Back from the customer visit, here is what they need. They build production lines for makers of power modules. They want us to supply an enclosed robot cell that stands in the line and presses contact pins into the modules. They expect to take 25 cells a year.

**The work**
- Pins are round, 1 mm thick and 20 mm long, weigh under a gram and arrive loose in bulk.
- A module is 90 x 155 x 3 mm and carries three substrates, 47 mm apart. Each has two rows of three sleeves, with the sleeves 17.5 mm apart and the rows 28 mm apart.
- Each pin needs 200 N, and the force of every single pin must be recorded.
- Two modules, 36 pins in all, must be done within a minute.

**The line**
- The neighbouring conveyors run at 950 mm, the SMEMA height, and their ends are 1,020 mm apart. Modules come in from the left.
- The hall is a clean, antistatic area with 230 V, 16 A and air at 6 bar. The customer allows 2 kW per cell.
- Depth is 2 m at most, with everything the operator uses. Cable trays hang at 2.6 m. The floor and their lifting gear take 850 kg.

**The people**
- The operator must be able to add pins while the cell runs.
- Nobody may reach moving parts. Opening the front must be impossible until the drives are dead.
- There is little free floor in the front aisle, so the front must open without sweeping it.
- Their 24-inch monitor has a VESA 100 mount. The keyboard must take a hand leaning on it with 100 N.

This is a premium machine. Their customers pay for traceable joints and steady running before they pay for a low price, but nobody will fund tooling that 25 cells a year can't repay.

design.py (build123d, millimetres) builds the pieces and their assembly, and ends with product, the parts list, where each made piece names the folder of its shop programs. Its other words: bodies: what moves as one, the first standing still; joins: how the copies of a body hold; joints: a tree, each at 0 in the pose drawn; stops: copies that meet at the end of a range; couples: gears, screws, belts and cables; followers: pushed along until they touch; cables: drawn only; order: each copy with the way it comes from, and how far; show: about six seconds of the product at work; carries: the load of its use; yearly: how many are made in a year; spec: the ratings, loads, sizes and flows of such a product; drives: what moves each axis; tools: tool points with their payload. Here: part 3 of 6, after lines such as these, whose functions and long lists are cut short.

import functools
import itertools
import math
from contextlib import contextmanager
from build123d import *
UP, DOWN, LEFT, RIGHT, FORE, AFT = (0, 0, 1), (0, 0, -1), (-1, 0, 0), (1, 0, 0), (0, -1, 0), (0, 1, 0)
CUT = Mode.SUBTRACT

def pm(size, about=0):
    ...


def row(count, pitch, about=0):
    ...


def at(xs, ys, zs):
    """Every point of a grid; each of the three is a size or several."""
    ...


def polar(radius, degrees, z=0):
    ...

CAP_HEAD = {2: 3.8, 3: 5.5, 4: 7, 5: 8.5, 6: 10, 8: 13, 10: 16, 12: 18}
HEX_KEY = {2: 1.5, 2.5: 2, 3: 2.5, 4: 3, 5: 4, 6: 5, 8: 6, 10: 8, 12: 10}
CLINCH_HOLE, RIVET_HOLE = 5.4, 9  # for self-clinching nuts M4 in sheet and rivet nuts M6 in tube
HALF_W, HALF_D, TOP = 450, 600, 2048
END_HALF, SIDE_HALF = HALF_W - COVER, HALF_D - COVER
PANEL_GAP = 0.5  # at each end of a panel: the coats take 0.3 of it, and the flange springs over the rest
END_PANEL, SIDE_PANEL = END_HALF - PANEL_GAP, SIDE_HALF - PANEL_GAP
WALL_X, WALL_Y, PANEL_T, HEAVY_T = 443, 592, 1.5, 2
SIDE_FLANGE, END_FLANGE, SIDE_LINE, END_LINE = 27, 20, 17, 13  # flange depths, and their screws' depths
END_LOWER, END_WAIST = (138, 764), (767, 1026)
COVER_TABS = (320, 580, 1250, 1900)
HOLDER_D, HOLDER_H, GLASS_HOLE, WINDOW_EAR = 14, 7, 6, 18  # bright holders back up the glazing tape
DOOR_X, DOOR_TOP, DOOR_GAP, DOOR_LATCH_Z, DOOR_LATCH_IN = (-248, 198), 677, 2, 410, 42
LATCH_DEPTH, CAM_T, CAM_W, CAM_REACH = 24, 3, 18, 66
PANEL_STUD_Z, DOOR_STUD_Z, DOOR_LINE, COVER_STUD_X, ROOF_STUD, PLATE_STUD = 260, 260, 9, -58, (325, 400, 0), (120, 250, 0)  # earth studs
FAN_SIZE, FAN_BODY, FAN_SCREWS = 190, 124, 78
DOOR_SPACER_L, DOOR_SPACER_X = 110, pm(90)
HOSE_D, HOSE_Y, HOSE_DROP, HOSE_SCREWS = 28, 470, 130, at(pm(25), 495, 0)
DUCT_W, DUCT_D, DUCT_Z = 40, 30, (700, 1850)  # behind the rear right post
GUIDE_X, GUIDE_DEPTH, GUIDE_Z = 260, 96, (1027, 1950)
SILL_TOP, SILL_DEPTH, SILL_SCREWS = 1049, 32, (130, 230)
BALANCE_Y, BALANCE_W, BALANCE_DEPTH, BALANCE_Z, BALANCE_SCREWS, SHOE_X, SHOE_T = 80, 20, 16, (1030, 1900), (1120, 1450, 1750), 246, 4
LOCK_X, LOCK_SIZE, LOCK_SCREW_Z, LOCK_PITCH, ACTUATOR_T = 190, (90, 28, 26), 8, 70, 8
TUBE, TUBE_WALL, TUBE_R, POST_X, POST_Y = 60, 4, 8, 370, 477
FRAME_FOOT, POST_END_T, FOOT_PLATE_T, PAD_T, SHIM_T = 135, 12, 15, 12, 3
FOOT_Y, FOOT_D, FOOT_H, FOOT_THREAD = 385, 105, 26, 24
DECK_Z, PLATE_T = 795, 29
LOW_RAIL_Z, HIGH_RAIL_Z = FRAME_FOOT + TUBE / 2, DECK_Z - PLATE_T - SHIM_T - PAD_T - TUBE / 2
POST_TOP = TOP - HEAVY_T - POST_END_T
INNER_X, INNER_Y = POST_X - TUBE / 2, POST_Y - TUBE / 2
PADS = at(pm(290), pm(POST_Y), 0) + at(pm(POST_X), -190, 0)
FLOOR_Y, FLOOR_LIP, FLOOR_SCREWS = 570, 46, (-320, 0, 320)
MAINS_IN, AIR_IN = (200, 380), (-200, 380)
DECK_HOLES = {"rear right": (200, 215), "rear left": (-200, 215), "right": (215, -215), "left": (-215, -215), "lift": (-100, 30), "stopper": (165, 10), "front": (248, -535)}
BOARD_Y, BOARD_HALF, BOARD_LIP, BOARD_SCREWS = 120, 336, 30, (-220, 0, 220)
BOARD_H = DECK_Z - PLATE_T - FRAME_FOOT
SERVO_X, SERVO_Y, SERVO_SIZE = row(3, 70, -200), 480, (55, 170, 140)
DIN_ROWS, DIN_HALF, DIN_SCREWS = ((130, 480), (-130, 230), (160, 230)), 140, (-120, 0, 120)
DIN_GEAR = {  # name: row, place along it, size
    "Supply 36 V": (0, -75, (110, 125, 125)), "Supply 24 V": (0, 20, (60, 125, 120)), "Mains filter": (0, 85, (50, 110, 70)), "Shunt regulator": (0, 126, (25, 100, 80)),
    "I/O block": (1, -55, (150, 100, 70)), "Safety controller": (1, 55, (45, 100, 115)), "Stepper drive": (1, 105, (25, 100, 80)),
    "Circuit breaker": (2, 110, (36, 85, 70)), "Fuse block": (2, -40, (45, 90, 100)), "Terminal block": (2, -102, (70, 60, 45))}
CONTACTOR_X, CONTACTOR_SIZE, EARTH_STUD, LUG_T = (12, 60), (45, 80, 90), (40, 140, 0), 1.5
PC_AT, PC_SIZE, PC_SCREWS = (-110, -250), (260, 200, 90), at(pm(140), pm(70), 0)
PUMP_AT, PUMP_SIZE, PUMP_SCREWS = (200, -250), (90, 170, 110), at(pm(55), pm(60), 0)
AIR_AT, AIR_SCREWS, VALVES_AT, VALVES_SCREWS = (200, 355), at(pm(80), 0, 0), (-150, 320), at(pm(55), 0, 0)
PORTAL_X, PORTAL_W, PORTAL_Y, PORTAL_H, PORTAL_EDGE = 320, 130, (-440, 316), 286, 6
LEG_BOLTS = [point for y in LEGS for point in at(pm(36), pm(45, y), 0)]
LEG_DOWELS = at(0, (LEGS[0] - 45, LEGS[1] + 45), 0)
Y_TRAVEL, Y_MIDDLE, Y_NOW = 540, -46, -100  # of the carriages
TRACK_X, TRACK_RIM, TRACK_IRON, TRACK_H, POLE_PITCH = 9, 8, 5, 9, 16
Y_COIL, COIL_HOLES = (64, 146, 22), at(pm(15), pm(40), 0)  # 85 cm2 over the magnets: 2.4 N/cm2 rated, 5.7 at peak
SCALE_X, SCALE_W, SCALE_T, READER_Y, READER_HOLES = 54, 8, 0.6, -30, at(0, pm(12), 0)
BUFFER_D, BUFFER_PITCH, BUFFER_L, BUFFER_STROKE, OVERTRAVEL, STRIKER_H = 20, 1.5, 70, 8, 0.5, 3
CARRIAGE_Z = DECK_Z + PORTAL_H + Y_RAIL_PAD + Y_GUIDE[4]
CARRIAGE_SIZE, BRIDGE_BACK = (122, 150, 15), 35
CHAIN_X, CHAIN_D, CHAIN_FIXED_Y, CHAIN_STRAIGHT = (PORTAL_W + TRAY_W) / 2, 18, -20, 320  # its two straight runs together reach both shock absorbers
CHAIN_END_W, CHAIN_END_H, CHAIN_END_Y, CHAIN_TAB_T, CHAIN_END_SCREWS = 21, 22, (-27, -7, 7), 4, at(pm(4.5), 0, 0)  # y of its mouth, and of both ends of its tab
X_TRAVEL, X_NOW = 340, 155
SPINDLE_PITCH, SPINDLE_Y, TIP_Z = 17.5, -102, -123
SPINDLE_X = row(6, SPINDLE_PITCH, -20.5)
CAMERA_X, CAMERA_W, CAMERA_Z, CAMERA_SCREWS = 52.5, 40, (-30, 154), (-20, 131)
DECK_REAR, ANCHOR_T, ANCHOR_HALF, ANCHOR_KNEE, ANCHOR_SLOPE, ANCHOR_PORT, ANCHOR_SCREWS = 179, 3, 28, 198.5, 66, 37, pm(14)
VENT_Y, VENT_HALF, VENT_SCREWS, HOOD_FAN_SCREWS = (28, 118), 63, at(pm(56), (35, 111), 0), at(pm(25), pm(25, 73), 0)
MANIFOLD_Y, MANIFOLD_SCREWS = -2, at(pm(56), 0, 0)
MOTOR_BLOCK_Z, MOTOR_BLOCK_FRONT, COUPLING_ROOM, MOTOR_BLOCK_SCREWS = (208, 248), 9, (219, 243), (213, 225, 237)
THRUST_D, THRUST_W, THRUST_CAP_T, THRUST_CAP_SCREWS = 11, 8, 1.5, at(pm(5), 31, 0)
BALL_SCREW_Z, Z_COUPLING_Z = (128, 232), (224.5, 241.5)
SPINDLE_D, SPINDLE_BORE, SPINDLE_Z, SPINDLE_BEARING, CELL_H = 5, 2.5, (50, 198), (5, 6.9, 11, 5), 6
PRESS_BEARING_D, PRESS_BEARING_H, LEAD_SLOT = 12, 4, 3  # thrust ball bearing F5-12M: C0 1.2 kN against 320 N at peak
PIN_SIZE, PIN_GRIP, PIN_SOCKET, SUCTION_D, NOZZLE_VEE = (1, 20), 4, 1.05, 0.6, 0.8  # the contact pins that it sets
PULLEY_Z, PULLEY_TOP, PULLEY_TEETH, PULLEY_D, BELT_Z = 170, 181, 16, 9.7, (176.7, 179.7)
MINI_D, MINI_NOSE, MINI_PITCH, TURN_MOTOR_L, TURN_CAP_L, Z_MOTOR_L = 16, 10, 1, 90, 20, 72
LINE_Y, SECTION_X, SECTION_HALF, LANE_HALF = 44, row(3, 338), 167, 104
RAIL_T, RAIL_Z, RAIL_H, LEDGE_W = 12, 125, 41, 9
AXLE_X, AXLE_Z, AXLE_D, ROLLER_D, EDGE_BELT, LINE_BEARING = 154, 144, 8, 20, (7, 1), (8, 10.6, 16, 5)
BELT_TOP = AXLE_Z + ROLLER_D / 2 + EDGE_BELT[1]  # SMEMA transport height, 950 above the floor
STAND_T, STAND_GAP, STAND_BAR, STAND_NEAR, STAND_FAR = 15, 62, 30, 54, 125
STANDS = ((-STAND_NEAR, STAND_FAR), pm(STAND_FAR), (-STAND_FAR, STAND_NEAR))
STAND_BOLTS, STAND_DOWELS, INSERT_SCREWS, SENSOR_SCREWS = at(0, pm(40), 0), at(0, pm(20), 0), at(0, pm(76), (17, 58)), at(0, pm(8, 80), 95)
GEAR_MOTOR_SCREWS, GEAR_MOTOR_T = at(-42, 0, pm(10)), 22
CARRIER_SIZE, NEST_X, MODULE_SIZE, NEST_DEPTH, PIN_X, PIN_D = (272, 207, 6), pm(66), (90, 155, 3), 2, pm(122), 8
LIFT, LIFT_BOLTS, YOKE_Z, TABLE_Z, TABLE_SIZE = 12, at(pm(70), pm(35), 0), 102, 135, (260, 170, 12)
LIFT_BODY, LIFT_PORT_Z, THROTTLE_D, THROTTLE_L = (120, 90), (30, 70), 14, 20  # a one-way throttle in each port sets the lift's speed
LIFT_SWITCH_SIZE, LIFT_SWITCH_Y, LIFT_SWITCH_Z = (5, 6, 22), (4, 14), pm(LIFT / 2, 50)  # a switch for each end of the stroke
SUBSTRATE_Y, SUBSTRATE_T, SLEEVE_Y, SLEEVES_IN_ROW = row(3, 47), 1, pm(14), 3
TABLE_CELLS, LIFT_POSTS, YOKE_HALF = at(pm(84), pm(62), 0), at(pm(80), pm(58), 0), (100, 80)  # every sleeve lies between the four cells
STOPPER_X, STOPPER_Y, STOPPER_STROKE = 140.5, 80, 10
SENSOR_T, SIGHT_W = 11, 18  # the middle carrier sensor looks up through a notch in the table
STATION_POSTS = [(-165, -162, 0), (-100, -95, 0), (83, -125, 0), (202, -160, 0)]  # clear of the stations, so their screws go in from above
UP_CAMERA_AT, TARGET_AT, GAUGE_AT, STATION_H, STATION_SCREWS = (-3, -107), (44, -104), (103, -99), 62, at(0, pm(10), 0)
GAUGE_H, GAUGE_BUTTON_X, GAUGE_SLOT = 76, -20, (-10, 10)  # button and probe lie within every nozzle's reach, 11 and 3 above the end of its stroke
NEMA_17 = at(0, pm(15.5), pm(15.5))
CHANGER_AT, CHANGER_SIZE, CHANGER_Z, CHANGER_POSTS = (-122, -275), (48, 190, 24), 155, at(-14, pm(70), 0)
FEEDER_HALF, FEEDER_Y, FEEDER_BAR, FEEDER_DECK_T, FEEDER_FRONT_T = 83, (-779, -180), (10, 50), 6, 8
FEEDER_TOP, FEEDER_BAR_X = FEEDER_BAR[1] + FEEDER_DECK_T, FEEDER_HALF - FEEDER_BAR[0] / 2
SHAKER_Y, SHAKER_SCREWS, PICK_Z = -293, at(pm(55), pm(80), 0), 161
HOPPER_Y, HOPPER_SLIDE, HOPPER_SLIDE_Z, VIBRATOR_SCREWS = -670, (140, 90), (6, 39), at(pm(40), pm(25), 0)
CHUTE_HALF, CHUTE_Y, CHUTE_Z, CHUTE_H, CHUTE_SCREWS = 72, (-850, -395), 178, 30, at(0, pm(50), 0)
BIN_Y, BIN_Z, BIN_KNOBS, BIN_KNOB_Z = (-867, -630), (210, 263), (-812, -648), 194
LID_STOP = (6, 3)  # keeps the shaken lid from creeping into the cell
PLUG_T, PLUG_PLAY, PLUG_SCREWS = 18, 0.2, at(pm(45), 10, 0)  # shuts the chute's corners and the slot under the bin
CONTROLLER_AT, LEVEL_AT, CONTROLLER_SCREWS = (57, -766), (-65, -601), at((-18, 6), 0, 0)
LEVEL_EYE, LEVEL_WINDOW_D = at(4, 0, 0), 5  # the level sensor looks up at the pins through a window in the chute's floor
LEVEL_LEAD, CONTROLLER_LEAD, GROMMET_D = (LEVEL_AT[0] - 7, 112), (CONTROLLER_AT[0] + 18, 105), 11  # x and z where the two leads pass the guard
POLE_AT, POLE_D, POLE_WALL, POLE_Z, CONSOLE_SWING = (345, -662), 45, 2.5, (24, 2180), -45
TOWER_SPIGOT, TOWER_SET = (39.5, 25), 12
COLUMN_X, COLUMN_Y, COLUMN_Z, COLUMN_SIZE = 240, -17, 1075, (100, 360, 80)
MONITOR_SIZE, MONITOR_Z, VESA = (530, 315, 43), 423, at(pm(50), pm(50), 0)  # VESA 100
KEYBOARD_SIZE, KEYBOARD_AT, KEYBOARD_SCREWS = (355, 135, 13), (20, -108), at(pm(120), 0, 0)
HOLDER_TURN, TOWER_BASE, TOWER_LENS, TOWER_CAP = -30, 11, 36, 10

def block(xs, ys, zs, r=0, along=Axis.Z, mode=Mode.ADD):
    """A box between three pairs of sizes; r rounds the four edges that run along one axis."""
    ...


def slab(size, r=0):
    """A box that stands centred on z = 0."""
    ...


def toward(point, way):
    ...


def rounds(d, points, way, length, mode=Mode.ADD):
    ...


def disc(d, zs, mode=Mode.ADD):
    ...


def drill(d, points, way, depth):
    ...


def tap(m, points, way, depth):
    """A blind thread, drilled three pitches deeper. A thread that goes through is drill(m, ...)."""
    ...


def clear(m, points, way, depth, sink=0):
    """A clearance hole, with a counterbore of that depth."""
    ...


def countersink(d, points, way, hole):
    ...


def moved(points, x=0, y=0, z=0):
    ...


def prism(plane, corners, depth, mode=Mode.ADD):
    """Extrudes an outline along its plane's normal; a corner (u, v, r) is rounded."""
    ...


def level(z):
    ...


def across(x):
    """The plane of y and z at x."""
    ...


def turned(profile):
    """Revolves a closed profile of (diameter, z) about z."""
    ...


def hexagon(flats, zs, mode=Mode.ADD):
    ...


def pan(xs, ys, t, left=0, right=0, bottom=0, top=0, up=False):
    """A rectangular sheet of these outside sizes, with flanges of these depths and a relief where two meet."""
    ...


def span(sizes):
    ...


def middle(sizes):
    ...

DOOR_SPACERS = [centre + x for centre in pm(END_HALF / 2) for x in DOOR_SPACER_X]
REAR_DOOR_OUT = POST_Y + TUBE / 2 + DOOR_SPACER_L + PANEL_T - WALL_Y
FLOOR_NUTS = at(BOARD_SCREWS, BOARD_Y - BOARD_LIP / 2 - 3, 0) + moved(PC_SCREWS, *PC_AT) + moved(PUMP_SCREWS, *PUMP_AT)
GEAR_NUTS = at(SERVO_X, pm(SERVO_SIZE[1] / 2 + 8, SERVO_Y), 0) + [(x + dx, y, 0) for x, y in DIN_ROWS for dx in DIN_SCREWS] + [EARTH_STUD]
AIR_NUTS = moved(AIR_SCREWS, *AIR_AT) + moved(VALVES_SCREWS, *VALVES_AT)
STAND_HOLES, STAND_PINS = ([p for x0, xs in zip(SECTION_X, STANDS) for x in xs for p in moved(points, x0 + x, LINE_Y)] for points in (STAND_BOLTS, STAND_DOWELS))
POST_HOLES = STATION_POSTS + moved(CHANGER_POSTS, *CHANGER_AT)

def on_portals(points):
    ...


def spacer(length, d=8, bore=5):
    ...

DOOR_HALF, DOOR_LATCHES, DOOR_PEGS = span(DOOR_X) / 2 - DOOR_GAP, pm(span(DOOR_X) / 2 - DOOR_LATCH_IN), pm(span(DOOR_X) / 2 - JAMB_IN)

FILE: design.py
def make_chute_plug():
    half, height, r = CHUTE_HALF - HEAVY_T - PLUG_PLAY, BIN_Z[0] - CHUTE_Z - HEAVY_T - PLUG_PLAY, HEAVY_T + PLUG_PLAY
    with BuildPart() as plug:
        prism(Plane.XZ.offset(-PLUG_T), [(-half, 0, r), (half, 0, r), (half, height), (-half, height)], PLUG_T - r)
        tap(4, PLUG_SCREWS, UP, 10)
    return plug.part


def make_bin_front():
    with BuildPart() as front:
        pan(pm(CHUTE_HALF), (0, span(BIN_Z)), PANEL_T, bottom=CHUTE_Y[0] - BIN_Y[0] + PLUG_T)
    return front.part


def make_bin_wall():
    depth, top, knob = span(BIN_Y), span(BIN_Z), BIN_KNOB_Z - BIN_Z[0]
    stop = [(depth, top + LID_STOP[1]), (depth - LID_STOP[0], top + LID_STOP[1]), (depth - LID_STOP[0], top)]
    with BuildPart() as wall:
        prism(level(-PANEL_T), [(0, 0), (35, 0), (35, knob - 8, 3), (depth, knob - 8, 3), *stop, (0, top)], PANEL_T)
        clear(4, at([y - BIN_Y[0] for y in BIN_KNOBS], knob, 0), DOWN, PANEL_T)
    return wall.part


def make_hopper_lid():
    with BuildPart() as lid:
        pan(pm(CHUTE_HALF + 2 * PANEL_T + 1.6), (0, span(BIN_Y) - LID_STOP[0] - 0.5), PANEL_T, span(BIN_Z), span(BIN_Z))
    return lid.part


# ---------------------------------------------------------------- standard parts and bought units, drawn to their outside sizes


def make_screw(standard, m, length):
    """The origin is the middle of the face that bears on the work; the shank points to -z."""
    with BuildPart() as screw:
        disc(m, (-length, 0))
        if standard == "ISO4762":
            disc(CAP_HEAD[m], (0, m))
            hexagon(HEX_KEY[m], (m / 2, m), CUT)
        elif standard == "ISO7380":
            head = min(1.9 * m, 10.5)
            turned([(0, 0), (head, 0), (head, 0.1 * m), (0.8 * head, 0.35 * m), (0.75 * m, 0.55 * m), (0, 0.55 * m)])
            hexagon(0.6 * m, (0.2 * m, 0.55 * m), CUT)
        elif standard == "ISO10642":
            turned([(0, 0), (2.24 * m, 0), (m, -0.62 * m), (0, -0.62 * m)])
            hexagon(0.6 * m, (-0.4 * m, 0), CUT)
        elif standard == "ISO4017":
            hexagon(1.5 * m, (0, 0.625 * m))
        elif standard == "TAPPING":
            disc(1.9 * m, (0, 0.8 * m))
        else:
            hexagon(m / 2, (-0.4 * m, 0), CUT)
    return screw.part


def make_nut(m, flats, height):
    with BuildPart() as nut:
        hexagon(flats, (0, height))
        disc(m, (0, height), CUT)
    return nut.part


def make_ring(bore, d, height):
    return spacer(height, d, bore)


def make_round(d, length):
    with BuildPart() as pin:
        disc(d, (0, length))
    return pin.part


def make_pane(width, height, t, holes=()):
    with BuildPart() as pane:
        block(pm(width / 2), (0, height), (0, t))
        if holes:
            drill(GLASS_HOLE, holes, UP, t)
    return pane.part


def make_glass_holder():
    with BuildPart() as holder:
        turned([(4, 0), (HOLDER_D, 0), (HOLDER_D, HOLDER_H - 1.5), (HOLDER_D - 3, HOLDER_H), (0, HOLDER_H), (0, HOLDER_H - 0.8), (4, HOLDER_H - 0.8)])
    return holder.part


def make_inner_ring(sizes):
    return spacer(sizes[3], sizes[1], sizes[0])


def make_outer_ring(sizes):
    return spacer(sizes[3], sizes[2], sizes[1] + 0.1)


def make_levelling_foot():
    with BuildPart() as foot:
        turned([(0, 0), (FOOT_D - 6, 0), (FOOT_D, 4), (FOOT_D, FOOT_H - 6), (FOOT_D - 6, FOOT_H - 2), (36, FOOT_H), (36, FOOT_H + 6), (FOOT_THREAD, FOOT_H + 6), (FOOT_THREAD, 160), (0, 160)])
    return foot.part


def panel_part(head, m, length):
    """A head of (diameter, z) on the panel's face, and a threaded neck behind it."""
    turned([(0, -length), (m, -length), (m, 0), *head, (0, head[-1][1])])


def make_latch():
    with BuildPart() as latch:
        panel_part([(28, 0), (28, 2), (24, 4.5)], 22, LATCH_DEPTH - 0.2)
        disc(14, (-LATCH_DEPTH, 0), CUT)
        disc(16, (-2, 5), CUT)
        prism(level(-LATCH_DEPTH), [(-1.5, -1.5), (9.5, -1.5), (9.5, 3), (7, 7), (3, 9.5), (-1.5, 9.5)], 4, CUT)  # a quarter turn for the insert's lug
    return latch.part


def make_latch_insert():
    with BuildPart() as insert:
        disc(13.9, (-LATCH_DEPTH, -2))
        disc(15.9, (-2, 0.5))
        block(pm(4), pm(4), (0, 4))
        block((0, 8.5), pm(1.5), (0.5 - LATCH_DEPTH, 3.5 - LATCH_DEPTH))
        disc(5, (-LATCH_DEPTH, 9 - LATCH_DEPTH), CUT)
    return insert.part


def make_latch_cam():
    with BuildPart() as cam:
        block((-CAM_W / 2, CAM_REACH), pm(CAM_W / 2), (-CAM_T, 0), 3)
        clear(5, at(0, 0, 0), DOWN, CAM_T)
    return cam.part


def make_push_button():
    with BuildPart() as button:
        panel_part([(23, 0), (23, 4), (19, 5), (18, 7)], 16, 30)
    return button.part


def make_key_switch():
    with BuildPart() as switch:
        panel_part([(28, 0), (26, 6), (20, 7)], 16, 30)
        block(pm(3), pm(13), (6, 22), 2)
    return switch.part


def make_stop_collar():
    with BuildPart() as collar:
        panel_part([(60, 0), (60, 2), (34, 4), (28, 18)], 22, 40)
    return collar.part


def make_stop_mushroom():
    with BuildPart() as mushroom:
        turned([(0, 18), (22, 18), (22, 25), (34, 27), (34, 34), (26, 38), (0, 39)])
    return mushroom.part


def make_mains_inlet():
    with BuildPart() as inlet:
        panel_part([(42, 0), (42, 4), (34, 5), (34, 30)], 22, 22)
        disc(28, (12, 30), CUT)
        rounds(4, [(*polar(8, a)[:2], 12) for a in (90, 210, 330)], UP, 15)
    return inlet.part


def make_earth_lug():
    with BuildPart() as lug:
        disc(9, (0, LUG_T))
        block(pm(2.5), (0, 16), (0, LUG_T))
        block(pm(2.5), (9, 16), (0, 5), 1.5, Axis.Y)
        disc(4.3, (0, LUG_T), CUT)
    return lug.part


def make_switch_plate():
    with BuildPart() as plate:
        slab((84, 88, 7), 4)
        disc(22, (-12, 0))
    return plate.part


def make_switch_knob():
    with BuildPart() as knob:
        turned([(0, 7), (76, 7), (74, 18), (66, 21), (0, 21)])
        block(pm(7), pm(34), (20, 38), 5)
    return knob.part


def make_switch_block():
    with BuildPart() as contacts:
        disc(36, (-14, 0))
        block(pm(25), pm(32), (-70, -14), 3)
        disc(22, (-13, 0), CUT)
    return contacts.part


def make_service_socket(mouth):
    with BuildPart() as socket:
        block(pm(mouth[0] / 2 + 5), pm(15), (0, 3), 4)
        disc(22, (-22, 0))
        block(pm(mouth[0] / 2), pm(mouth[1] / 2), (-10, 3), mode=CUT)
    return socket.part


ELBOW_OUT, ELBOW_DROP = 35, 52


def make_conduit_elbow():
    with BuildPart() as elbow:
        with BuildLine(Plane.YZ) as way:
            FilletPolyline((0, 0), (0, ELBOW_OUT), (-ELBOW_DROP, ELBOW_OUT), radius=26)
        for d, mode in ((42, Mode.ADD), (HOSE_D + 1, CUT)):
            with BuildSketch():
                Circle(d / 2)
            sweep(path=way.line, mode=mode)
        add(Pos(0, 0, -12) * spacer(12, 32, HOSE_D + 1))
        block((-22, -18), pm(2, 22 - ELBOW_DROP), pm(11, ELBOW_OUT), mode=CUT)  # slot of the conduit's locking clip
    return elbow.part


def make_conduit_fitting():
    with BuildPart() as fitting:
        turned([(HOSE_D + 1, -12), (32, -12), (32, 0), (40, 0), (40, 5), (35, 6), (35, 18), (HOSE_D + 1, 18)])
    return fitting.part


def make_cable_duct():
    with BuildPart() as duct:
        block(pm(DUCT_W / 2), (0, DUCT_D), DUCT_Z)
        block(pm(DUCT_W / 2 - 2), (2, DUCT_D - 2), DUCT_Z, mode=CUT)
    return duct.part


def make_air_inlet():
    with BuildPart() as inlet:
        disc(16, (-22, 0))
        hexagon(19, (0, 8))
        disc(14, (8, 14))
        disc(8.1, (-22, 14), CUT)
    return inlet.part


def make_star_knob(d, m, length, neck):
    with BuildPart() as knob:
        disc(m, (-length, 0))
        disc(0.45 * d, (0, neck))
        turned([(0, neck), (0.9 * d, neck), (d, neck + 0.08 * d), (d, neck + 0.27 * d), (0.8 * d, neck + 0.36 * d), (0, neck + 0.38 * d)])
        drill(0.2 * d, [polar(0.56 * d, 45 * k, neck) for k in range(8)], UP, d)
    return knob.part


def make_tower_base():
    with BuildPart() as base:
        disc(POLE_D, (0, TOWER_BASE))
        disc(TOWER_SPIGOT[0], (-TOWER_SPIGOT[1], 0))
    return base.part


def make_monitor():
    width, height, depth = MONITOR_SIZE
    with BuildPart() as monitor:
        with BuildSketch():
            RectangleRounded(260, 170, 10)
        with BuildSketch(level(depth - 18)):
            RectangleRounded(width - 40, height - 40, 10)
        loft()
        block(pm(width / 2), pm(height / 2), (depth - 18, depth), 4)
        block(pm(width / 2 - 8), (20 - height / 2, height / 2 - 8), (depth - 2, depth), mode=CUT)
        drill(4, VESA, UP, 10)
    return monitor.part


def make_screen():
    width, height, depth = MONITOR_SIZE
    with BuildPart() as screen:
        block(pm(width / 2 - 8), (20 - height / 2, height / 2 - 8), (depth - 2, depth - 1))
    return screen.part


def make_keyboard():
    top = KEYBOARD_SIZE[2]
    with BuildPart() as keyboard:
        slab((*KEYBOARD_SIZE[:2], top - 3), 8)
        with Locations(*at(row(14, 18.5, -40), row(5, 19, 10), top - 3), *at((-160, -141.5, -123, 43, 61.5, 80), -47, top - 3)):
            Box(15.5, 15.5, 6)
        block((-111, 31), pm(8, -47), (top - 4, top))
        block((100, 168), (-55, 30), (top - 4, top - 3), 4, mode=CUT)
        drill(4, KEYBOARD_SCREWS, UP, 7.5)
    return keyboard.part


def make_filter_fan():
    with BuildPart() as fan:
        slab((FAN_SIZE, FAN_SIZE, 27), 14)
        block(pm(FAN_BODY / 2), pm(FAN_BODY / 2), (-55, 0), 4)
        disc(FAN_BODY - 8, (-55, 20), CUT)
        for y in row(9, 16):
            block(pm(70), pm(4.5, y), (18, 27), mode=CUT)
        drill(4, at(pm(FAN_SCREWS), pm(FAN_SCREWS), 0), UP, 9)
    return fan.part


def make_door_spacer():
    with BuildPart() as spacer_bolt:
        hexagon(10, (0, DOOR_SPACER_L))
        disc(6, (-10, 0))
        disc(6, (DOOR_SPACER_L - 14, DOOR_SPACER_L), CUT)
    return spacer_bolt.part


LOCK_TOP = SILL_TOP - ACTUATOR_T - 0.2 - END_WAIST[1]  # from the sill's underside; the actuator floats so far, and the magnet draws it down


def make_shutter_switch():
    length, depth, height = LOCK_SIZE
    with BuildPart() as switch:
        block(pm(length / 2), (0, depth), (LOCK_TOP - height, LOCK_TOP), 2)
        clear(4, at(pm(LOCK_PITCH / 2), 0, LOCK_SCREW_Z), AFT, depth)
    return switch.part


def make_shutter_actuator():
    with BuildPart() as actuator:
        block(pm(LOCK_SIZE[0] / 2), pm(LOCK_SIZE[1] / 2 - 1), (-ACTUATOR_T, 0), 2)
        clear(4, at(pm(LOCK_PITCH / 2), 0, -ACTUATOR_T), UP, ACTUATOR_T, sink=4.2)
    return actuator.part


def make_shutter_balance():
    """A channel that opens toward -x, with the spring's case at its top."""
    half, wall, case = BALANCE_W / 2, 1.5, BALANCE_Z[1] - 90
    with BuildPart() as channel:
        block((0, BALANCE_DEPTH), pm(half), BALANCE_Z)
        block((wall, BALANCE_DEPTH - wall), pm(half - wall), (BALANCE_Z[0] + 4, case), mode=CUT)
        block((0, wall), pm(half / 2), (BALANCE_Z[0] + 4, case), mode=CUT)
        clear(4, at(BALANCE_DEPTH, 0, BALANCE_SCREWS), LEFT, wall)
    return channel.part


def make_balance_shoe():
    half, screw = BALANCE_W / 2 - 1.5, SHOE_X - GUIDE_X
    with BuildPart() as shoe:
        block((1.55, BALANCE_DEPTH - 4.5), pm(half - 0.03), (-15, 25))
        block((screw, 2), pm(half / 2), (0, SHOE_T))
        block((screw - 8, -2), pm(half - 0.5), (0, SHOE_T), 3)
        clear(4, at(screw, 0, 0), UP, SHOE_T)
    return shoe.part


# Control gear


def make_footed_unit(size, screws, t=3):
    """A case on a foot plate that reaches under its screws."""
    reach = [max(size[k] / 2, max(p[k] for p in screws) + 7) for k in (0, 1)]
    with BuildPart() as unit:
        slab(size, 3)
        block(pm(reach[0]), pm(reach[1]), (0, t), 3)
        clear(4, screws, UP, t)
        for y in pm(size[1] / 4):
            block(pm(size[0] / 4), pm(size[1] / 12, y), (size[2] - 6, size[2]), mode=CUT)  # sockets
    return unit.part


SERVO_SCREWS = at(0, pm(SERVO_SIZE[1] / 2 + 8), 0)


def make_din_rail():  # top-hat rail 35 x 7.5, IEC 60715
    half = [(13.5, 0), (13.5, 6.5), (17.5, 6.5), (17.5, 7.5), (12.5, 7.5), (12.5, 1)]
    with BuildPart() as rail:
        prism(across(-DIN_HALF), half + [(-y, z) for y, z in half[::-1]], 2 * DIN_HALF)
        clear(4, at(DIN_SCREWS, 0, 0), UP, 1)
    return rail.part


def make_din_unit(size):
    """A case that clips over the lips of a top-hat rail."""
    half = [(18.4, 2), (18.4, 3), (17, 6), (17, 6.5), (17.5, 6.5), (17.5, 7.5)]
    with BuildPart() as unit:
        block(pm(size[0] / 2), pm(size[1] / 2), (2, size[2]))
        prism(across(-size[0] / 2), half + [(-y, z) for y, z in half[::-1]], size[0], CUT)
        for s in pm(1):
            block(pm(size[0] / 2), (s * size[1] / 2, s * size[1] * 0.35), (size[2] - 14, size[2]), mode=CUT)  # terminal steps
    return unit.part


def make_air_unit():
    with BuildPart() as unit:
        block(pm(88), pm(20), (0, 3), 3)
        block(pm(68), pm(22), (3, 50), 3)
        rounds(36, at(-44, -22, 28), FORE, 75)
        rounds(32, at(-44, 22, 28), AFT, 45)
        rounds(40, at(-44, 0, 50), UP, 16)
        block(pm(14, 2), (22, 62), (12, 44))
        block(pm(14, 46), (22, 48), (12, 44))
        clear(4, AIR_SCREWS, UP, 3)
    return unit.part


# Linear guides and motors: they run along y and stand on z = 0, but coil and read head hang from it


def rail_section(guide, play=0):
    half, height = guide[0] / 2 + play, guide[1]
    side = [(half, 0), (half, 0.45 * height + play), (half - 0.12 * height, 0.6 * height), (half, 0.75 * height - play), (half, height + play)]
    return side + [(-x, z) for x, z in side[::-1]]


def make_guide_rail(guide, length, holes, m, head, sink):
    with BuildPart() as rail:
        prism(Plane.XZ.offset(-length / 2), rail_section(guide), length)
        clear(m, at(0, holes, 0), UP, guide[1])
        drill(head, at(0, holes, guide[1]), DOWN, sink)
    return rail.part


def make_guide_block(guide, holes, m, depth):
    _, _, width, length, top, underside = guide
    with BuildPart() as runner:
        block(pm(width / 2), pm(0.35 * length), (underside, top))
        block(pm(width / 2 - 0.3), pm(length / 2), (underside, top - 0.5))
        prism(Plane.XZ.offset(-length / 2), rail_section(guide, 0.03), length, CUT)
        drill(m, moved(holes, z=top), DOWN, depth)
    return runner.part


def make_magnet_track(width, length, holes):
    with BuildPart() as track:
        slab((width + 2 * TRACK_RIM, length, TRACK_IRON))
        with Locations(*at(0, row(length // POLE_PITCH, POLE_PITCH), TRACK_IRON)):
            Box(width, POLE_PITCH - 3, 2 * (TRACK_H - TRACK_IRON))
        clear(4, holes, UP, TRACK_IRON)
    return track.part


def make_motor_coil(size):
    with BuildPart() as coil:
        block(pm(size[0] / 2), pm(size[1] / 2), (-size[2], 0), 3)
        drill(5, COIL_HOLES, DOWN, 10)
    return coil.part


def make_scale(travel):
    with BuildPart() as tape:
        slab((SCALE_W, travel + 50, SCALE_T))
    return tape.part


def make_read_head(drop):
    with BuildPart() as head:
        block(pm(7), pm(18), (-drop, 0), 2)
        drill(3, READER_HOLES, DOWN, 8)
    return head.part


def make_buffer():
    """A shock absorber with its nose at z = 0."""
    with BuildPart() as buffer:
        turned([(0, -BUFFER_L), (BUFFER_D, -BUFFER_L), (BUFFER_D, 0), (8, 0), (8, BUFFER_STROKE), (0, BUFFER_STROKE)])
        hexagon(8, (-BUFFER_L, 5 - BUFFER_L), CUT)
    return buffer.part


def make_chain_end():
    """The end link of an energy chain, standing on its tab; the chain leaves toward -y."""
    mouth, root, tip = CHAIN_END_Y
    with BuildPart() as end:
        block(pm(CHAIN_END_W / 2), (mouth, root), (0, CHAIN_END_H))
        block(pm(CHAIN_END_W / 2), (root, tip), (0, CHAIN_TAB_T))
        drill(CHAIN_D + 0.2, at(0, mouth, CHAIN_END_H / 2), AFT, root - mouth)
        drill(3, CHAIN_END_SCREWS, UP, CHAIN_TAB_T)
    return end.part


def make_striker():
    with BuildPart() as striker:
        hexagon(10, (0, STRIKER_H))
        disc(5, (-7, 0))
    return striker.part


# Units of the head


def make_head_camera():
    with BuildPart() as camera:
        block(pm(CAMERA_W / 2), pm(CAMERA_W / 2), CAMERA_Z, 2)
        turned([(0, CAMERA_Z[0]), (30, CAMERA_Z[0]), (30, -55), (39, -55), (39, -68), (32, -68), (22, -60), (0, -60)])
        drill(4, at(0, CAMERA_W / 2, CAMERA_SCREWS), FORE, 8)
    return camera.part


def make_hood_fan():
    with BuildPart() as fan:
        block(pm(30), pm(30), (-15, 0), 4)
        disc(56, (-15, 0), CUT)
        disc(24, (-15, -2))
        for a in (0, 90):
            with Locations(Rot(0, 0, a + 45) * Pos(0, 0, -13.5)):
                Box(58, 3, 3)
        drill(3, moved(HOOD_FAN_SCREWS, y=-middle(VENT_Y)), DOWN, 15)
    return fan.part


def make_valve_manifold():
    with BuildPart() as manifold:
        slab((124, 20, 14), 2)
        with Locations(*at(row(6, 15), 0, 34)):
            Box(10, 30, 40)
        clear(4, MANIFOLD_SCREWS, UP, 14)
    return manifold.part


def make_mini_motor(length, nose):
    """A 16 mm gear motor on z = 0, with a threaded nose below."""
    with BuildPart() as motor:
        turned([(3.1, -nose), (MINI_NOSE, -nose), (MINI_NOSE, 0), (MINI_D, 0), (MINI_D, 16), (MINI_D - 1, 16.5), (MINI_D, 17), (MINI_D, length), (0, length), (0, 8), (3.1, 8)])
    return motor.part


def make_mini_shaft(reach):
    with BuildPart() as output:
        disc(3, (-reach, 7.95))
    return output.part


def make_encoder_cap():
    with BuildPart() as cap:
        turned([(0, 0), (MINI_D - 2, 0), (MINI_D - 2, TURN_CAP_L - 5), (7, TURN_CAP_L), (0, TURN_CAP_L)])
    return cap.part


def make_ball_screw():
    with BuildPart() as screw:
        turned([(0, BALL_SCREW_Z[0]), (6, BALL_SCREW_Z[0]), (6, MOTOR_BLOCK_Z[0]), (4, MOTOR_BLOCK_Z[0]), (4, BALL_SCREW_Z[1]), (0, BALL_SCREW_Z[1])])
    return screw.part


def make_ball_nut():
    with BuildPart() as nut:
        turned([(6.06, -7), (MINI_NOSE, -7), (MINI_NOSE, 0), (12, 0), (12, 14), (6.06, 14)])
    return nut.part


THRUST_BEARING = (4, 6.2, THRUST_D, THRUST_W)


def make_lock_nut():
    with BuildPart() as nut:
        turned([(4, 0), (6, 0), (6, 0.5), (8, 0.5), (8, 7), (4, 7)])
    return nut.part


def make_coupling(d, length, bores, sets, m, nose=0):
    """Along z; the set screws stand toward +y."""
    with BuildPart() as coupling:
        disc(d, (bool(nose), length))
        if nose:
            disc(nose, (0, 1))
        disc(bores[0], (0, length / 2 + 0.5), CUT)
        disc(bores[1], (0, length), CUT)
        drill(m, at(0, d / 2, sets), FORE, d / 2)
    return coupling.part


Z_COUPLING_SETS, PULLEY_SET_Z = (4, 13), 2.7


def make_ring_cell():
    outside = PRESS_BEARING_D - 0.04
    with BuildPart() as cell:
        turned([(7.5, 0), (10.5, 0), (10.5, 0.5), (outside, 0.5), (outside, CELL_H), (9, CELL_H), (9, CELL_H - 0.5), (7.5, CELL_H - 0.5)])
    return cell.part


def make_shaft_washer():  # with the balls and their cage
    with BuildPart() as washer:
        turned([(SPINDLE_D, 0), (PRESS_BEARING_D - 0.4, 0), (PRESS_BEARING_D - 0.4, 1.2), (10.2, 1.2), (10.2, PRESS_BEARING_H - 1.2), (6.8, PRESS_BEARING_H - 1.2), (6.8, 1.2), (SPINDLE_D, 1.2)])
    return washer.part


def make_housing_washer():
    with BuildPart() as washer:
        disc(PRESS_BEARING_D - 0.04, (PRESS_BEARING_H - 1.2, PRESS_BEARING_H))
        disc(SPINDLE_D + 0.2, (0, PRESS_BEARING_H), CUT)
    return washer.part


def make_pulley(bore):
    low, high, top = (z - PULLEY_Z for z in (*BELT_Z, PULLEY_TOP))
    with BuildPart() as pulley:
        disc(PULLEY_D, (low - 0.5, high + 0.5))
        drill(1.1, [polar(PULLEY_D / 2 - 0.2, 360 / PULLEY_TEETH * k, low - 0.5) for k in range(PULLEY_TEETH)], UP, high - low + 1)
        disc(11, (0, low - 1.2))
        disc(12.5, (low - 1.2, low - 0.5))
        disc(12.5, (high + 0.5, top))
        disc(bore, (0, top), CUT)
        drill(2, at(5.5, 0, PULLEY_SET_Z), LEFT, 5.5)
    return pulley.part


def make_belt(centres, d, width, t):
    """A closed belt along x, round two wheels whose axes run along z."""
    with BuildPart() as belt:
        with BuildSketch():
            SlotCenterToCenter(centres, d + 2 * t)
            SlotCenterToCenter(centres, d, mode=CUT)
        extrude(amount=width)
    return belt.part


def make_swivel():
    with BuildPart() as swivel:
        turned([(1.5, -3.5), (3, -3.5), (3, 0), (8, 0), (8, 12), (6, 12), (6, 15), (3.1, 15), (3.1, 9), (1.5, 9)])
    return swivel.part


# Units of the conveyor and the stations


def make_gear_motor():
    """A worm gear motor on the rail's outer face, y = 0, with its hollow output along y."""
    with BuildPart() as motor:
        block(pm(18), (0, GEAR_MOTOR_T), pm(19), 4, Axis.Y)
        block((-49, 0), (0, 4), pm(17), 4, Axis.Y)
        rounds(30, at(0, 16, -19), DOWN, 65)
        drill(14.1, at(0, 0, 0), AFT, GEAR_MOTOR_T)
        clear(4, GEAR_MOTOR_SCREWS, AFT, 4)
    return motor.part


def make_gear_motor_output():
    with BuildPart() as sleeve:
        rounds(14, at(0, 0.5, 0), AFT, GEAR_MOTOR_T + 7.5)
        drill(AXLE_D, at(0, 0, 0), AFT, GEAR_MOTOR_T + 8)
        drill(3, at(0, GEAR_MOTOR_T + 4, 7), DOWN, 7)
    return sleeve.part


LIFT_RODS, LIFT_ROD_D = at(0, 0, 0) + LIFT_POSTS, 20
LIFT_PORTS = at(-LIFT_BODY[0] / 2, DECK_HOLES["lift"][1] - LINE_Y, LIFT_PORT_Z)
LIFT_SWITCHES = [(-LIFT_BODY[0] / 2, y, z) for y, z in zip(LIFT_SWITCH_Y, LIFT_SWITCH_Z)]


def make_lift_cylinder():
    out, wide, high = LIFT_SWITCH_SIZE
    with BuildPart() as cylinder:
        slab((*LIFT_BODY, YOKE_Z - 12), 5)
        slab((158, 90, 10), 5)
        rounds(36, LIFT_POSTS, UP, YOKE_Z - 12)
        for x, y, _ in LIFT_POSTS:
            block((0, x), pm(17, y), (0, 10))
            block((0, x), pm(5, y), (0, 70))
        rounds(THROTTLE_D, LIFT_PORTS, LEFT, THROTTLE_L)
        for x, y, z in LIFT_SWITCHES:
            block((x - out, x), pm(wide / 2, y), pm(high / 2, z))
        drill(LIFT_ROD_D + 0.06, moved(LIFT_RODS, z=20), UP, YOKE_Z)
        clear(6, LIFT_BOLTS, UP, 10)
    return cylinder.part


def make_lift_yoke():
    with BuildPart() as yoke:
        block(pm(YOKE_HALF[0]), pm(YOKE_HALF[1]), (YOKE_Z - 12, YOKE_Z), 5)
        rounds(LIFT_ROD_D, moved(LIFT_RODS, z=25), UP, YOKE_Z - 30)
        drill(8, moved(TABLE_CELLS, z=YOKE_Z), DOWN, 12)
        drill(12, moved(LIFT_BOLTS, z=YOKE_Z), DOWN, 12)  # for the key
    return yoke.part


def make_table_cell():
    top = TABLE_Z - YOKE_Z
    with BuildPart() as cell:
        hexagon(24, (0, 8))
        turned([(0, -10), (8, -10), (8, 8), (28, 8), (28, top - 6), (18, top - 6), (18, top), (0, top)])
        disc(5, (top - 12, top), CUT)
    return cell.part


def make_stopper_cylinder():
    with BuildPart() as cylinder:
        block(pm(8), pm(14), (78, RAIL_Z + 5), 2)
        disc(8.06, (100, RAIL_Z + 5), CUT)
        clear(4, moved(SENSOR_SCREWS, -8, -STOPPER_Y), RIGHT, 16)
    return cylinder.part


def make_carrier_sensor():
    with BuildPart() as sensor:
        block((0, SENSOR_T), pm(14), (88, RAIL_Z), 2)
        rounds(6, at(SENSOR_T / 2, 0, RAIL_Z), UP, 1)
        clear(4, moved(SENSOR_SCREWS, 0, -STOPPER_Y), RIGHT, SENSOR_T)
    return sensor.part


def make_power_module():
    top = MODULE_SIZE[2]
    with BuildPart() as module:
        slab(MODULE_SIZE, 6)
        for y in SUBSTRATE_Y:
            block(pm(28), pm(21, y), (top, top + SUBSTRATE_T))
        sleeves = at(row(SLEEVES_IN_ROW, SPINDLE_PITCH), [y + dy for y in SUBSTRATE_Y for dy in SLEEVE_Y], top + SUBSTRATE_T)
        rounds(2.4, sleeves, UP, 3)
        drill(PIN_SIZE[0], sleeves, UP, 3)
    return module.part


def make_up_camera():
    with BuildPart() as camera:
        slab((52, 52, STATION_H), 4)
        block((-84, -26), pm(17), (12, 46), 3, Axis.X)
        countersink(46, at(0, 0, STATION_H), DOWN, 22)
        drill(4, STATION_SCREWS, UP, 9)
    return camera.part


def make_reference_cell():
    with BuildPart() as cell:
        slab((70, 34, GAUGE_H - 4), 2)
        rounds(9, at(GAUGE_BUTTON_X, 0, GAUGE_H - 4), UP, 4)
        block(GAUGE_SLOT, pm(4), (GAUGE_H - 8, GAUGE_H), mode=CUT)
        drill(4, STATION_SCREWS, UP, 9)
    return cell.part


STEPPER_L = 60


def make_stepper():  # NEMA 17
    with BuildPart() as motor:
        block((0, STEPPER_L), pm(21), pm(21), 4, Axis.X)
        rounds(22, at(0, 0, 0), LEFT, 2)
        drill(5.1, at(-2, 0, 0), RIGHT, 22)
        clear(3, NEMA_17, RIGHT, STEPPER_L)
    return motor.part


def make_barb():
    with BuildPart() as barb:
        turned([(1.2, -3), (3, -3), (3, 0), (5, 0), (5, 2.5), (2.6, 2.5), (2.6, 7), (1.2, 7)])
    return barb.part


# Units of the feeder


def make_shaker():
    with BuildPart() as shaker:
        slab((2 * FEEDER_HALF, 222, 84), 5)
        block(pm(FEEDER_HALF), (90, 111), (84, 100), 3)
        drill(7, at(pm(36), 101, 100), DOWN, 1.5)  # sunk screw heads
        drill(5, SHAKER_SCREWS, UP, 12)
    return shaker.part


def make_pick_plate():
    with BuildPart() as plate:
        block(pm(FEEDER_HALF - 1), (-109, 88), (84, PICK_Z - FEEDER_TOP + 6), 5)
        block(pm(77.5), (-104, 80), (PICK_Z - FEEDER_TOP, 130), 3, mode=CUT)
    return plate.part


def make_vibrator():
    top = CHUTE_Z - FEEDER_TOP - HOPPER_SLIDE_Z[1]
    with BuildPart() as vibrator:
        slab((94, 70, 6), 4)
        block(pm(32), pm(62), (6, 26))
        block(pm(26), pm(30), (26, top - 22), 4)
        block(pm(32), pm(72), (top - 16, top))
        for y in pm(55):
            prism(across(-25), [(y + 3, 26), (y + 7, 26), (y - 3, top - 16), (y - 7, top - 16)], 50)
        clear(4, VIBRATOR_SCREWS, UP, 6)
        drill(5, moved(CHUTE_SCREWS, z=top), DOWN, 12)
    return vibrator.part


def make_feed_controller():
    with BuildPart() as controller:
        slab((52, 26, 98), 2)
        rounds(9, at(0, -13, 50), FORE, 2)
        drill(5, CONTROLLER_SCREWS, UP, 12)
    return controller.part


def make_level_sensor():
    with BuildPart() as sensor:
        slab((11, 16, 48))
        block((-18, 7), pm(11), (48, 120), 2)
        block(pm(5, -6), (-11, -10), (80, 110), 2, Axis.Y, CUT)  # display
        drill(6, at(-6, -11, 64), AFT, 1)  # setting screw
        drill(4, moved(LEVEL_EYE, z=120), DOWN, 0.5)  # lens
        disc(5, (0, 12), CUT)
    return sensor.part


def make_grommet():
    bore, lip = GROMMET_D / 2, GROMMET_D + 3
    with BuildPart() as grommet:
        turned([(bore, 2), (lip, 2), (lip, 0), (GROMMET_D, 0), (GROMMET_D, -PANEL_T), (GROMMET_D + 1.5, -PANEL_T), (GROMMET_D - 1, -PANEL_T - 3), (bore, -PANEL_T - 3)])
    return grommet.part


def make_clinch_nut():
    with BuildPart() as nut:
        turned([(4, -0.9), (CLINCH_HOLE, -0.9), (CLINCH_HOLE, 0), (7.9, 0), (7.9, 2), (4, 2)])
    return nut.part


def make_rivet_nut():
    with BuildPart() as nut:
        turned([(6, -12), (RIVET_HOLE, -12), (RIVET_HOLE, 0), (6.6, 0), (6.6, -TUBE_WALL), (6, -TUBE_WALL)])
    return nut.part


def make_insert():
    with BuildPart() as insert:
        turned([(4, -8), (5, -8), (5, 0), (4, 0)])
    return insert.part


# ---------------------------------------------------------------- fitting: where each copy goes, on which body, and in which order
# Every set screw, and every screw on gantry, head, flipper, conveyor and feeder, goes in with medium thread locker. The joins have no word for it

PLACES, BODIES, BENCHES, JOINS = {}, {"frame": []}, [[]], []
JOINTS, DRIVES, COUPLES, FOLLOWERS, STOPS, TOOLS = [], [], [], [], [], []
HERE = Location()


def plain(vector):
    return [round(v, 4) for v in vector]


def spots(points, turn=HERE):
    return [Pos(*point) * turn for point in points]


def join(kind, firsts, seconds):
    """Joins the copies in pairs, or all of the first to a single second."""
    JOINS.extend([a, b, kind] for a, b in zip(firsts, itertools.cycle(seconds)))

class Fitter:
    """Fits copies in the coordinates of one sub-assembly, on one body."""

    def __init__(self, frame=HERE, body="frame"):
        self.frame, self.body = frame, body

    def to(self, place=HERE, body=None):
        return Fitter(self.frame * place, body or self.body)

    def point(self, point):
        return plain((self.frame * Pos(*point)).position)

    def way(self, way):
        return plain((self.frame * Pos(*way)).position - self.frame.position)

    def step(self, names, way, travel):
        if way == "wound":
            return {"put": names, "in_place": way}
        if isinstance(way, list):
            return {"put": names, "path": [self.way(move) for move in way]}
        return {"put": names, "from": self.way(way), "travel": travel}

    def put(self, name, places=HERE, way=UP, travel=30, together=False):
        """One step of the order, or more copies for the step before. Gives the copies' names."""
        known, names = PLACES.setdefault(name, []), []
        for place in places if isinstance(places, list) else [places]:
            known.append(self.frame * place)
            names.append(f"{name}-{len(known)}")
        BODIES.setdefault(self.body, []).extend(names)
        if together:
            BENCHES[-1][-1]["put"].extend(names)
        else:
            BENCHES[-1].append(self.step(list(names), way, travel))
        return names

    def screw(self, name, points, way, *detour):
        """Drives screws along a way; the points lie under their heads. The detour leads out from where they start."""
        back, travel = -Vector(way), float(name.rpartition("x")[2]) + 2
        return self.put(name, [toward(point, back) for point in points], [tuple(back * travel), *detour] if detour else tuple(back), travel)

    def clinch(self, points, way, sheet):
        """Presses nuts into the face of a sheet that looks this way."""
        join("press", self.put("Clinch nut M4", [toward(point, way) for point in points], way, 5), sheet)

    def rivet(self, points, way, tube):
        """Sets nuts in the wall of a tube that looks this way."""
        join("crimp", self.put("Rivet nut M6", [toward(point, way) for point in points], way, 14), tube)

    def earth(self, sheet, t=PANEL_T):
        """An earth stud of its own in a sheet, whose outer face is z = 0. Its seat is masked against the powder."""
        join("press", self.put("Earth stud", HERE, DOWN, 10), sheet)
        self.put("Earth lug", Pos(0, 0, t), UP, 10)
        self.put("Nut M4", Pos(0, 0, t + LUG_T), UP, 10)

    def buffer(self, place, nut):
        """A shock absorber, and its lock nut so far behind its nose."""
        unit = self.to(place)
        unit.put("Buffer", HERE, DOWN, BUFFER_L + BUFFER_STROKE)
        unit.put("Thin nut M20x1.5", Pos(0, 0, -nut) * OVER, DOWN, BUFFER_L)

    def bearing(self, name, place, way, turning, travel=14):
        outer = self.put(f"{name} outer ring", place, way, travel)
        return outer, self.to(body=turning).put(f"{name} inner ring", place, together=True)

    @contextmanager
    def aside(self, name, way=UP, travel=30):
        """What is fitted within is built on the bench first."""
        BENCHES.append([])
        yield
        steps = BENCHES.pop()
        BENCHES[-1] += [{"group": name, "steps": steps}, self.step([f"@{name}"], way, travel)]

    def joint(self, name, kind, moves, point, axis, limits=None, **words):
        JOINTS.append({"name": name, "type": kind, "on": self.body, "moves": moves, "at": self.point(point), "axis": self.way(axis), **({"range": list(limits)} if limits else {}), **words})


def drive(joint, by, rated, peak, speed):
    DRIVES.append({"joint": joint, "by": by, "rated": rated, "peak": peak, "speed": speed, "brake": False})


def facing(origin, way):
    """A wall as seen from outside: x to the right, y up, z toward the viewer."""
    return Plane(origin, x_dir=Vector(UP).cross(Vector(way)), z_dir=way).location


CELL = Fitter()
DECK = CELL.to(Pos(0, 0, DECK_Z))
FRONT_WALL, REAR_WALL = CELL.to(facing((0, -WALL_Y, 0), FORE)), CELL.to(facing((0, WALL_Y, 0), AFT))
PANEL_EARTH = FRONT_WALL.to(Plane((END_PANEL, PANEL_STUD_Z, -END_LINE), x_dir=UP, z_dir=LEFT).location)
DOOR_EARTH = FRONT_WALL.to(Plane((middle(DOOR_X) + DOOR_HALF, DOOR_STUD_Z, -DOOR_LINE), x_dir=UP, z_dir=LEFT).location)
SIDE_WALLS = {s: CELL.to(facing((s * WALL_X, 0, 0), (s, 0, 0))) for s in pm(1)}
SIDE_EARTHS = {s: wall.to(Plane((SIDE_PANEL, PANEL_STUD_Z, -SIDE_LINE), x_dir=UP, z_dir=LEFT).location) for s, wall in SIDE_WALLS.items()}
REAR_EARTHS = {s: REAR_WALL.to(Plane(((s + 1) * END_HALF / 2 - PANEL_GAP, DOOR_STUD_Z, REAR_DOOR_OUT - END_FLANGE - END_LINE), x_dir=UP, z_dir=LEFT).location) for s in pm(1)}
COVER_EARTHS = {(s, e): CELL.to(facing((s * (HALF_W + COVER_STUD_X), e * INNER_Y, COVER_TABS[1]), (0, -e, 0))) for s in pm(1) for e in pm(1)}
ROOF_EARTH = CELL.to(Plane(Vector(ROOF_STUD) + (0, 0, TOP), x_dir=LEFT, z_dir=DOWN).location)
GEAR_WALL = CELL.to(facing((0, BOARD_Y, FRAME_FOOT), AFT))
BRIDGE = CELL.to(Pos(0, Y_NOW + BRIDGE_BACK, CARRIAGE_Z + CARRIAGE_SIZE[2]), "bridge")
HEAD = BRIDGE.to(Pos(X_NOW, 0, 0), "head")
ANCHOR = HEAD.to(facing((0, DECK_REAR + ANCHOR_T, 0), AFT))
SLICES = [HEAD.to(Pos(x, SPINDLE_Y, TIP_Z)) for x in SPINDLE_X]
SECTIONS = [DECK.to(Pos(x, LINE_Y, 0)) for x in SECTION_X]
POLE = CELL.to(Pos(*POLE_AT))
CONSOLE = POLE.to(Rot(0, 0, CONSOLE_SWING))
COLUMN = CONSOLE.to(facing((COLUMN_X, COLUMN_Y, COLUMN_Z), FORE))
HANDS = {-1: "left", 1: "right"}
HALF_TURN, OVER = Rot(0, 0, 180), Rot(180, 0, 0)


def fit_frame():
    corners = list(itertools.product(pm(1), pm(1)))
    posts = dict(zip(corners, CELL.put("Post", [Pos(s * POST_X, e * POST_Y, FRAME_FOOT) * Rot(0, 0, 90 - 90 * e) for s, e in corners])))
    side_rails = {}
    for name, z in (("Lower side rail", LOW_RAIL_Z), ("Upper side rail", HIGH_RAIL_Z)):
        for s in pm(1):
            rail = side_rails[name, s] = CELL.put(name, Plane((s * POST_X, -s * INNER_Y, z), x_dir=(-s, 0, 0), z_dir=(0, s, 0)).location, (s, 0, 0), 70)
            join("weld", [posts[s, e] for e in pm(1)], rail)  # MAG fillet welds
    cross_rails = {}
    for z, e in itertools.product((LOW_RAIL_Z, HIGH_RAIL_Z), pm(1)):
        cross_rails[e, z] = CELL.put("Cross rail", Plane((-INNER_X, e * POST_Y, z), x_dir=AFT, z_dir=RIGHT).location, (0, e, 0), 70)
        join("weld", [posts[s, e] for s in pm(1)], cross_rails[e, z])
    for z, way in ((POST_TOP, UP), (FRAME_FOOT - POST_END_T, DOWN)):
        join("weld", CELL.put("Post end", [Pos(s * POST_X, e * POST_Y, z) for s, e in corners], way), list(posts.values()))
    for s in pm(1):
        join("weld", CELL.put("Foot plate", spots(at(s * POST_X, pm(FOOT_Y), FRAME_FOOT - FOOT_PLATE_T)), DOWN), side_rails["Lower side rail", s])
    for x, y, _ in PADS:
        rail = cross_rails[math.copysign(1, y), HIGH_RAIL_Z] if abs(y) == POST_Y else side_rails["Upper side rail", math.copysign(1, x)]
        join("weld", CELL.put("Frame pad", Pos(x, y, HIGH_RAIL_Z + TUBE / 2)), rail)
    for s, e in corners:  # after coating
        CELL.rivet(at(s * POST_X, e * INNER_Y, COVER_TABS), (0, -e, 0), [posts[s, e]])
    for s in pm(1):
        CELL.rivet(at(s * INNER_X, FLOOR_SCREWS, LOW_RAIL_Z), (-s, 0, 0), side_rails["Lower side rail", s])
    for z in (LOW_RAIL_Z, HIGH_RAIL_Z):
        CELL.rivet(at(DOOR_SPACERS, POST_Y + TUBE / 2, z), AFT, cross_rails[1, z])
    join("glue", CELL.put("Cable duct", Pos(POST_X, POST_Y + TUBE / 2, 0), AFT), [posts[1, 1]])
    for k, (x, y, _) in enumerate(at(pm(POST_X), pm(FOOT_Y), 0), 1):
        with CELL.aside(f"foot {k}", DOWN, 45):
            CELL.put("Levelling foot", Pos(x, y, 0))
            CELL.put("Thin nut M24", Pos(x, y, FRAME_FOOT - FOOT_PLATE_T - 12), UP, 55)
    floor = CELL.to(Pos(0, 0, FRAME_FOOT))
    with floor.aside("floor", DOWN, 60):
        floor.clinch(moved(FLOOR_NUTS, z=-HEAVY_T), DOWN, floor.put("Floor"))
    for s in pm(1):
        floor.screw("Button screw M6x12", at(s * (INNER_X - HEAVY_T), FLOOR_SCREWS, TUBE / 2), (s, 0, 0))
    for name, place, nut in (("Mains inlet", MAINS_IN, "Panel nut M22"), ("Air inlet", AIR_IN, "Thin nut M16x1.5")):
        floor.put(name, Pos(*place, -HEAVY_T) * OVER, DOWN, 25)
        floor.put(nut, Pos(*place, 0), UP, 25)
    for name, place, screws in (("Industrial PC", PC_AT, PC_SCREWS), ("Vacuum pump", PUMP_AT, PUMP_SCREWS)):
        floor.put(name, Pos(*place))
        floor.screw("Button screw M4x8", moved(screws, *place, 3), DOWN)


def fit_control_gear():
    wall, inside = GEAR_WALL, GEAR_WALL.to(Pos(0, 0, -HEAVY_T))
    with CELL.aside("control gear", UP, BOARD_H + 10):
        plate = wall.put("Mounting plate")
        inside.clinch(GEAR_NUTS, DOWN, plate)
        wall.clinch(AIR_NUTS, UP, plate)
        for x in SERVO_X:
            wall.put("Servo drive", Pos(x, SERVO_Y, 0))
            wall.screw("Button screw M4x8", moved(SERVO_SCREWS, x, SERVO_Y, 3), DOWN)
        rails = wall.put("Top-hat rail", [Pos(x, y, 0) for x, y in DIN_ROWS])
        wall.screw("Button screw M4x6", [(x + dx, y, 1) for x, y in DIN_ROWS for dx in DIN_SCREWS], DOWN)
        wall.put("Earth lug", Pos(*EARTH_STUD))
        wall.screw("Button screw M4x6", moved([EARTH_STUD], z=LUG_T), DOWN)
        for name, k, dx in [(name, k, dx) for name, (k, dx, _) in DIN_GEAR.items()] + [("Contactor", 2, dx) for dx in CONTACTOR_X]:
            join("snap", wall.put(name, Pos(DIN_ROWS[k][0] + dx, DIN_ROWS[k][1], 0)), [rails[k]])
        for name, place, screws in (("Air unit", AIR_AT, AIR_SCREWS), ("Valve terminal", VALVES_AT, VALVES_SCREWS)):
            inside.put(name, Pos(*place) * Rot(0, 180, 0), DOWN)
            inside.screw("Button screw M4x8", moved(screws, *place, -3), UP)
    wall.screw("Button screw M4x6", at(BOARD_SCREWS, HEAVY_T, -BOARD_LIP / 2 - 3), FORE, (0, 0, -60))


def fit_platform():
    """The plate is set down on three pads; the shims on the other three are peeled to the gaps, so its screws don't twist it."""
    DECK.put("Pad shim", spots(moved(PADS, z=-PLATE_T - SHIM_T)))
    with DECK.aside("platform", UP, TOP - DECK_Z + 60):
        plate = DECK.put("Base plate")
        join("press", DECK.put("Dowel 8x30", spots(moved(on_portals(LEG_DOWELS) + STAND_PINS, z=-15)), UP, 20), plate)
        for s in pm(1):
            DECK.put(f"Portal {HANDS[s]}", Pos(s * PORTAL_X, 0, 0))
        DECK.screw("Cap screw M10x50", moved(on_portals(LEG_BOLTS), z=-PLATE_T), UP)
        DECK.put("Station post", spots(STATION_POSTS))
        DECK.put("Changer post", spots(moved(CHANGER_POSTS, *CHANGER_AT)))
        DECK.screw("Cap screw M6x40", moved(POST_HOLES, z=-PLATE_T), UP)
    DECK.put("Earth lug", Pos(*PLATE_STUD))
    DECK.screw("Button screw M4x8", moved([PLATE_STUD], z=LUG_T), DOWN)
    for pad in moved(PADS, z=2.5):
        DECK.put("Washer M12", Pos(*pad[:2]))
        DECK.screw("Cap screw M12x45", [pad], DOWN)
    GEAR_WALL.screw("Button screw M6x12", at(BOARD_SCREWS, BOARD_H - HEAVY_T, -BOARD_LIP / 2 - 3), AFT, (0, -100, 0))


def fit_lift():
    fixed = SECTIONS[1]
    lift, stopper = fixed.to(Pos(0, 0, LIFT), "lift"), fixed.to(Pos(STOPPER_X, STOPPER_Y, 0))
    for section, xs in zip(SECTIONS, STANDS):
        section.put("Conveyor stand", spots(at(xs, 0, 0)))
        section.screw("Cap screw M6x40", [p for x in xs for p in moved(STAND_BOLTS, x, 0, STAND_BAR)], DOWN)
    for section, x in zip(SECTIONS, (STAND_FAR, -STAND_FAR, -STAND_FAR)):
        section.put("Carrier sensor", Pos(x + STAND_T / 2, -STOPPER_Y, 0), RIGHT, 10)
        section.screw("Cap screw M4x20", moved(SENSOR_SCREWS, x + STAND_T / 2 + SENSOR_T, -2 * STOPPER_Y), LEFT, (0, -70, 0))
    stop = stopper.put("Stopper cylinder") + stopper.to(body="stopper").put("Stopper rod", Pos(0, 0, BELT_TOP + CARRIER_SIZE[2] - 50), together=True)
    fixed.screw("Cap screw M4x25", moved(SENSOR_SCREWS, STOPPER_X + 8), LEFT)
    cylinder = fixed.put("Lift cylinder", HERE, UP, 130) + lift.put("Lift yoke", together=True)
    fixed.screw("Cap screw M6x20", moved(LIFT_BOLTS, z=10), DOWN, (0, 0, 110))
    lift.put("Table load cell", spots(moved(TABLE_CELLS, z=YOKE_Z)))
    table = lift.put("Force table", Pos(0, 0, TABLE_Z))
    lift.screw("Cap screw M5x16", moved(TABLE_CELLS, z=TABLE_Z + TABLE_SIZE[2] - 5.5), DOWN)
    join("press", lift.put("Centring pin", spots(at(PIN_X, 0, TABLE_Z + TABLE_SIZE[2]))), table)
    fixed.joint("lift", "slide", "lift", (0, 0, YOKE_Z), UP, (-LIFT, 0))
    drive("lift", cylinder, 1700, 1870, 50)  # 63 mm bore at 6 bar
    stopper.joint("stopper", "slide", "stopper", (0, 0, RAIL_Z), UP, (-STOPPER_STROKE, 0))
    drive("stopper", stop, 50, 65, 100)  # 12 mm bore at 6 bar
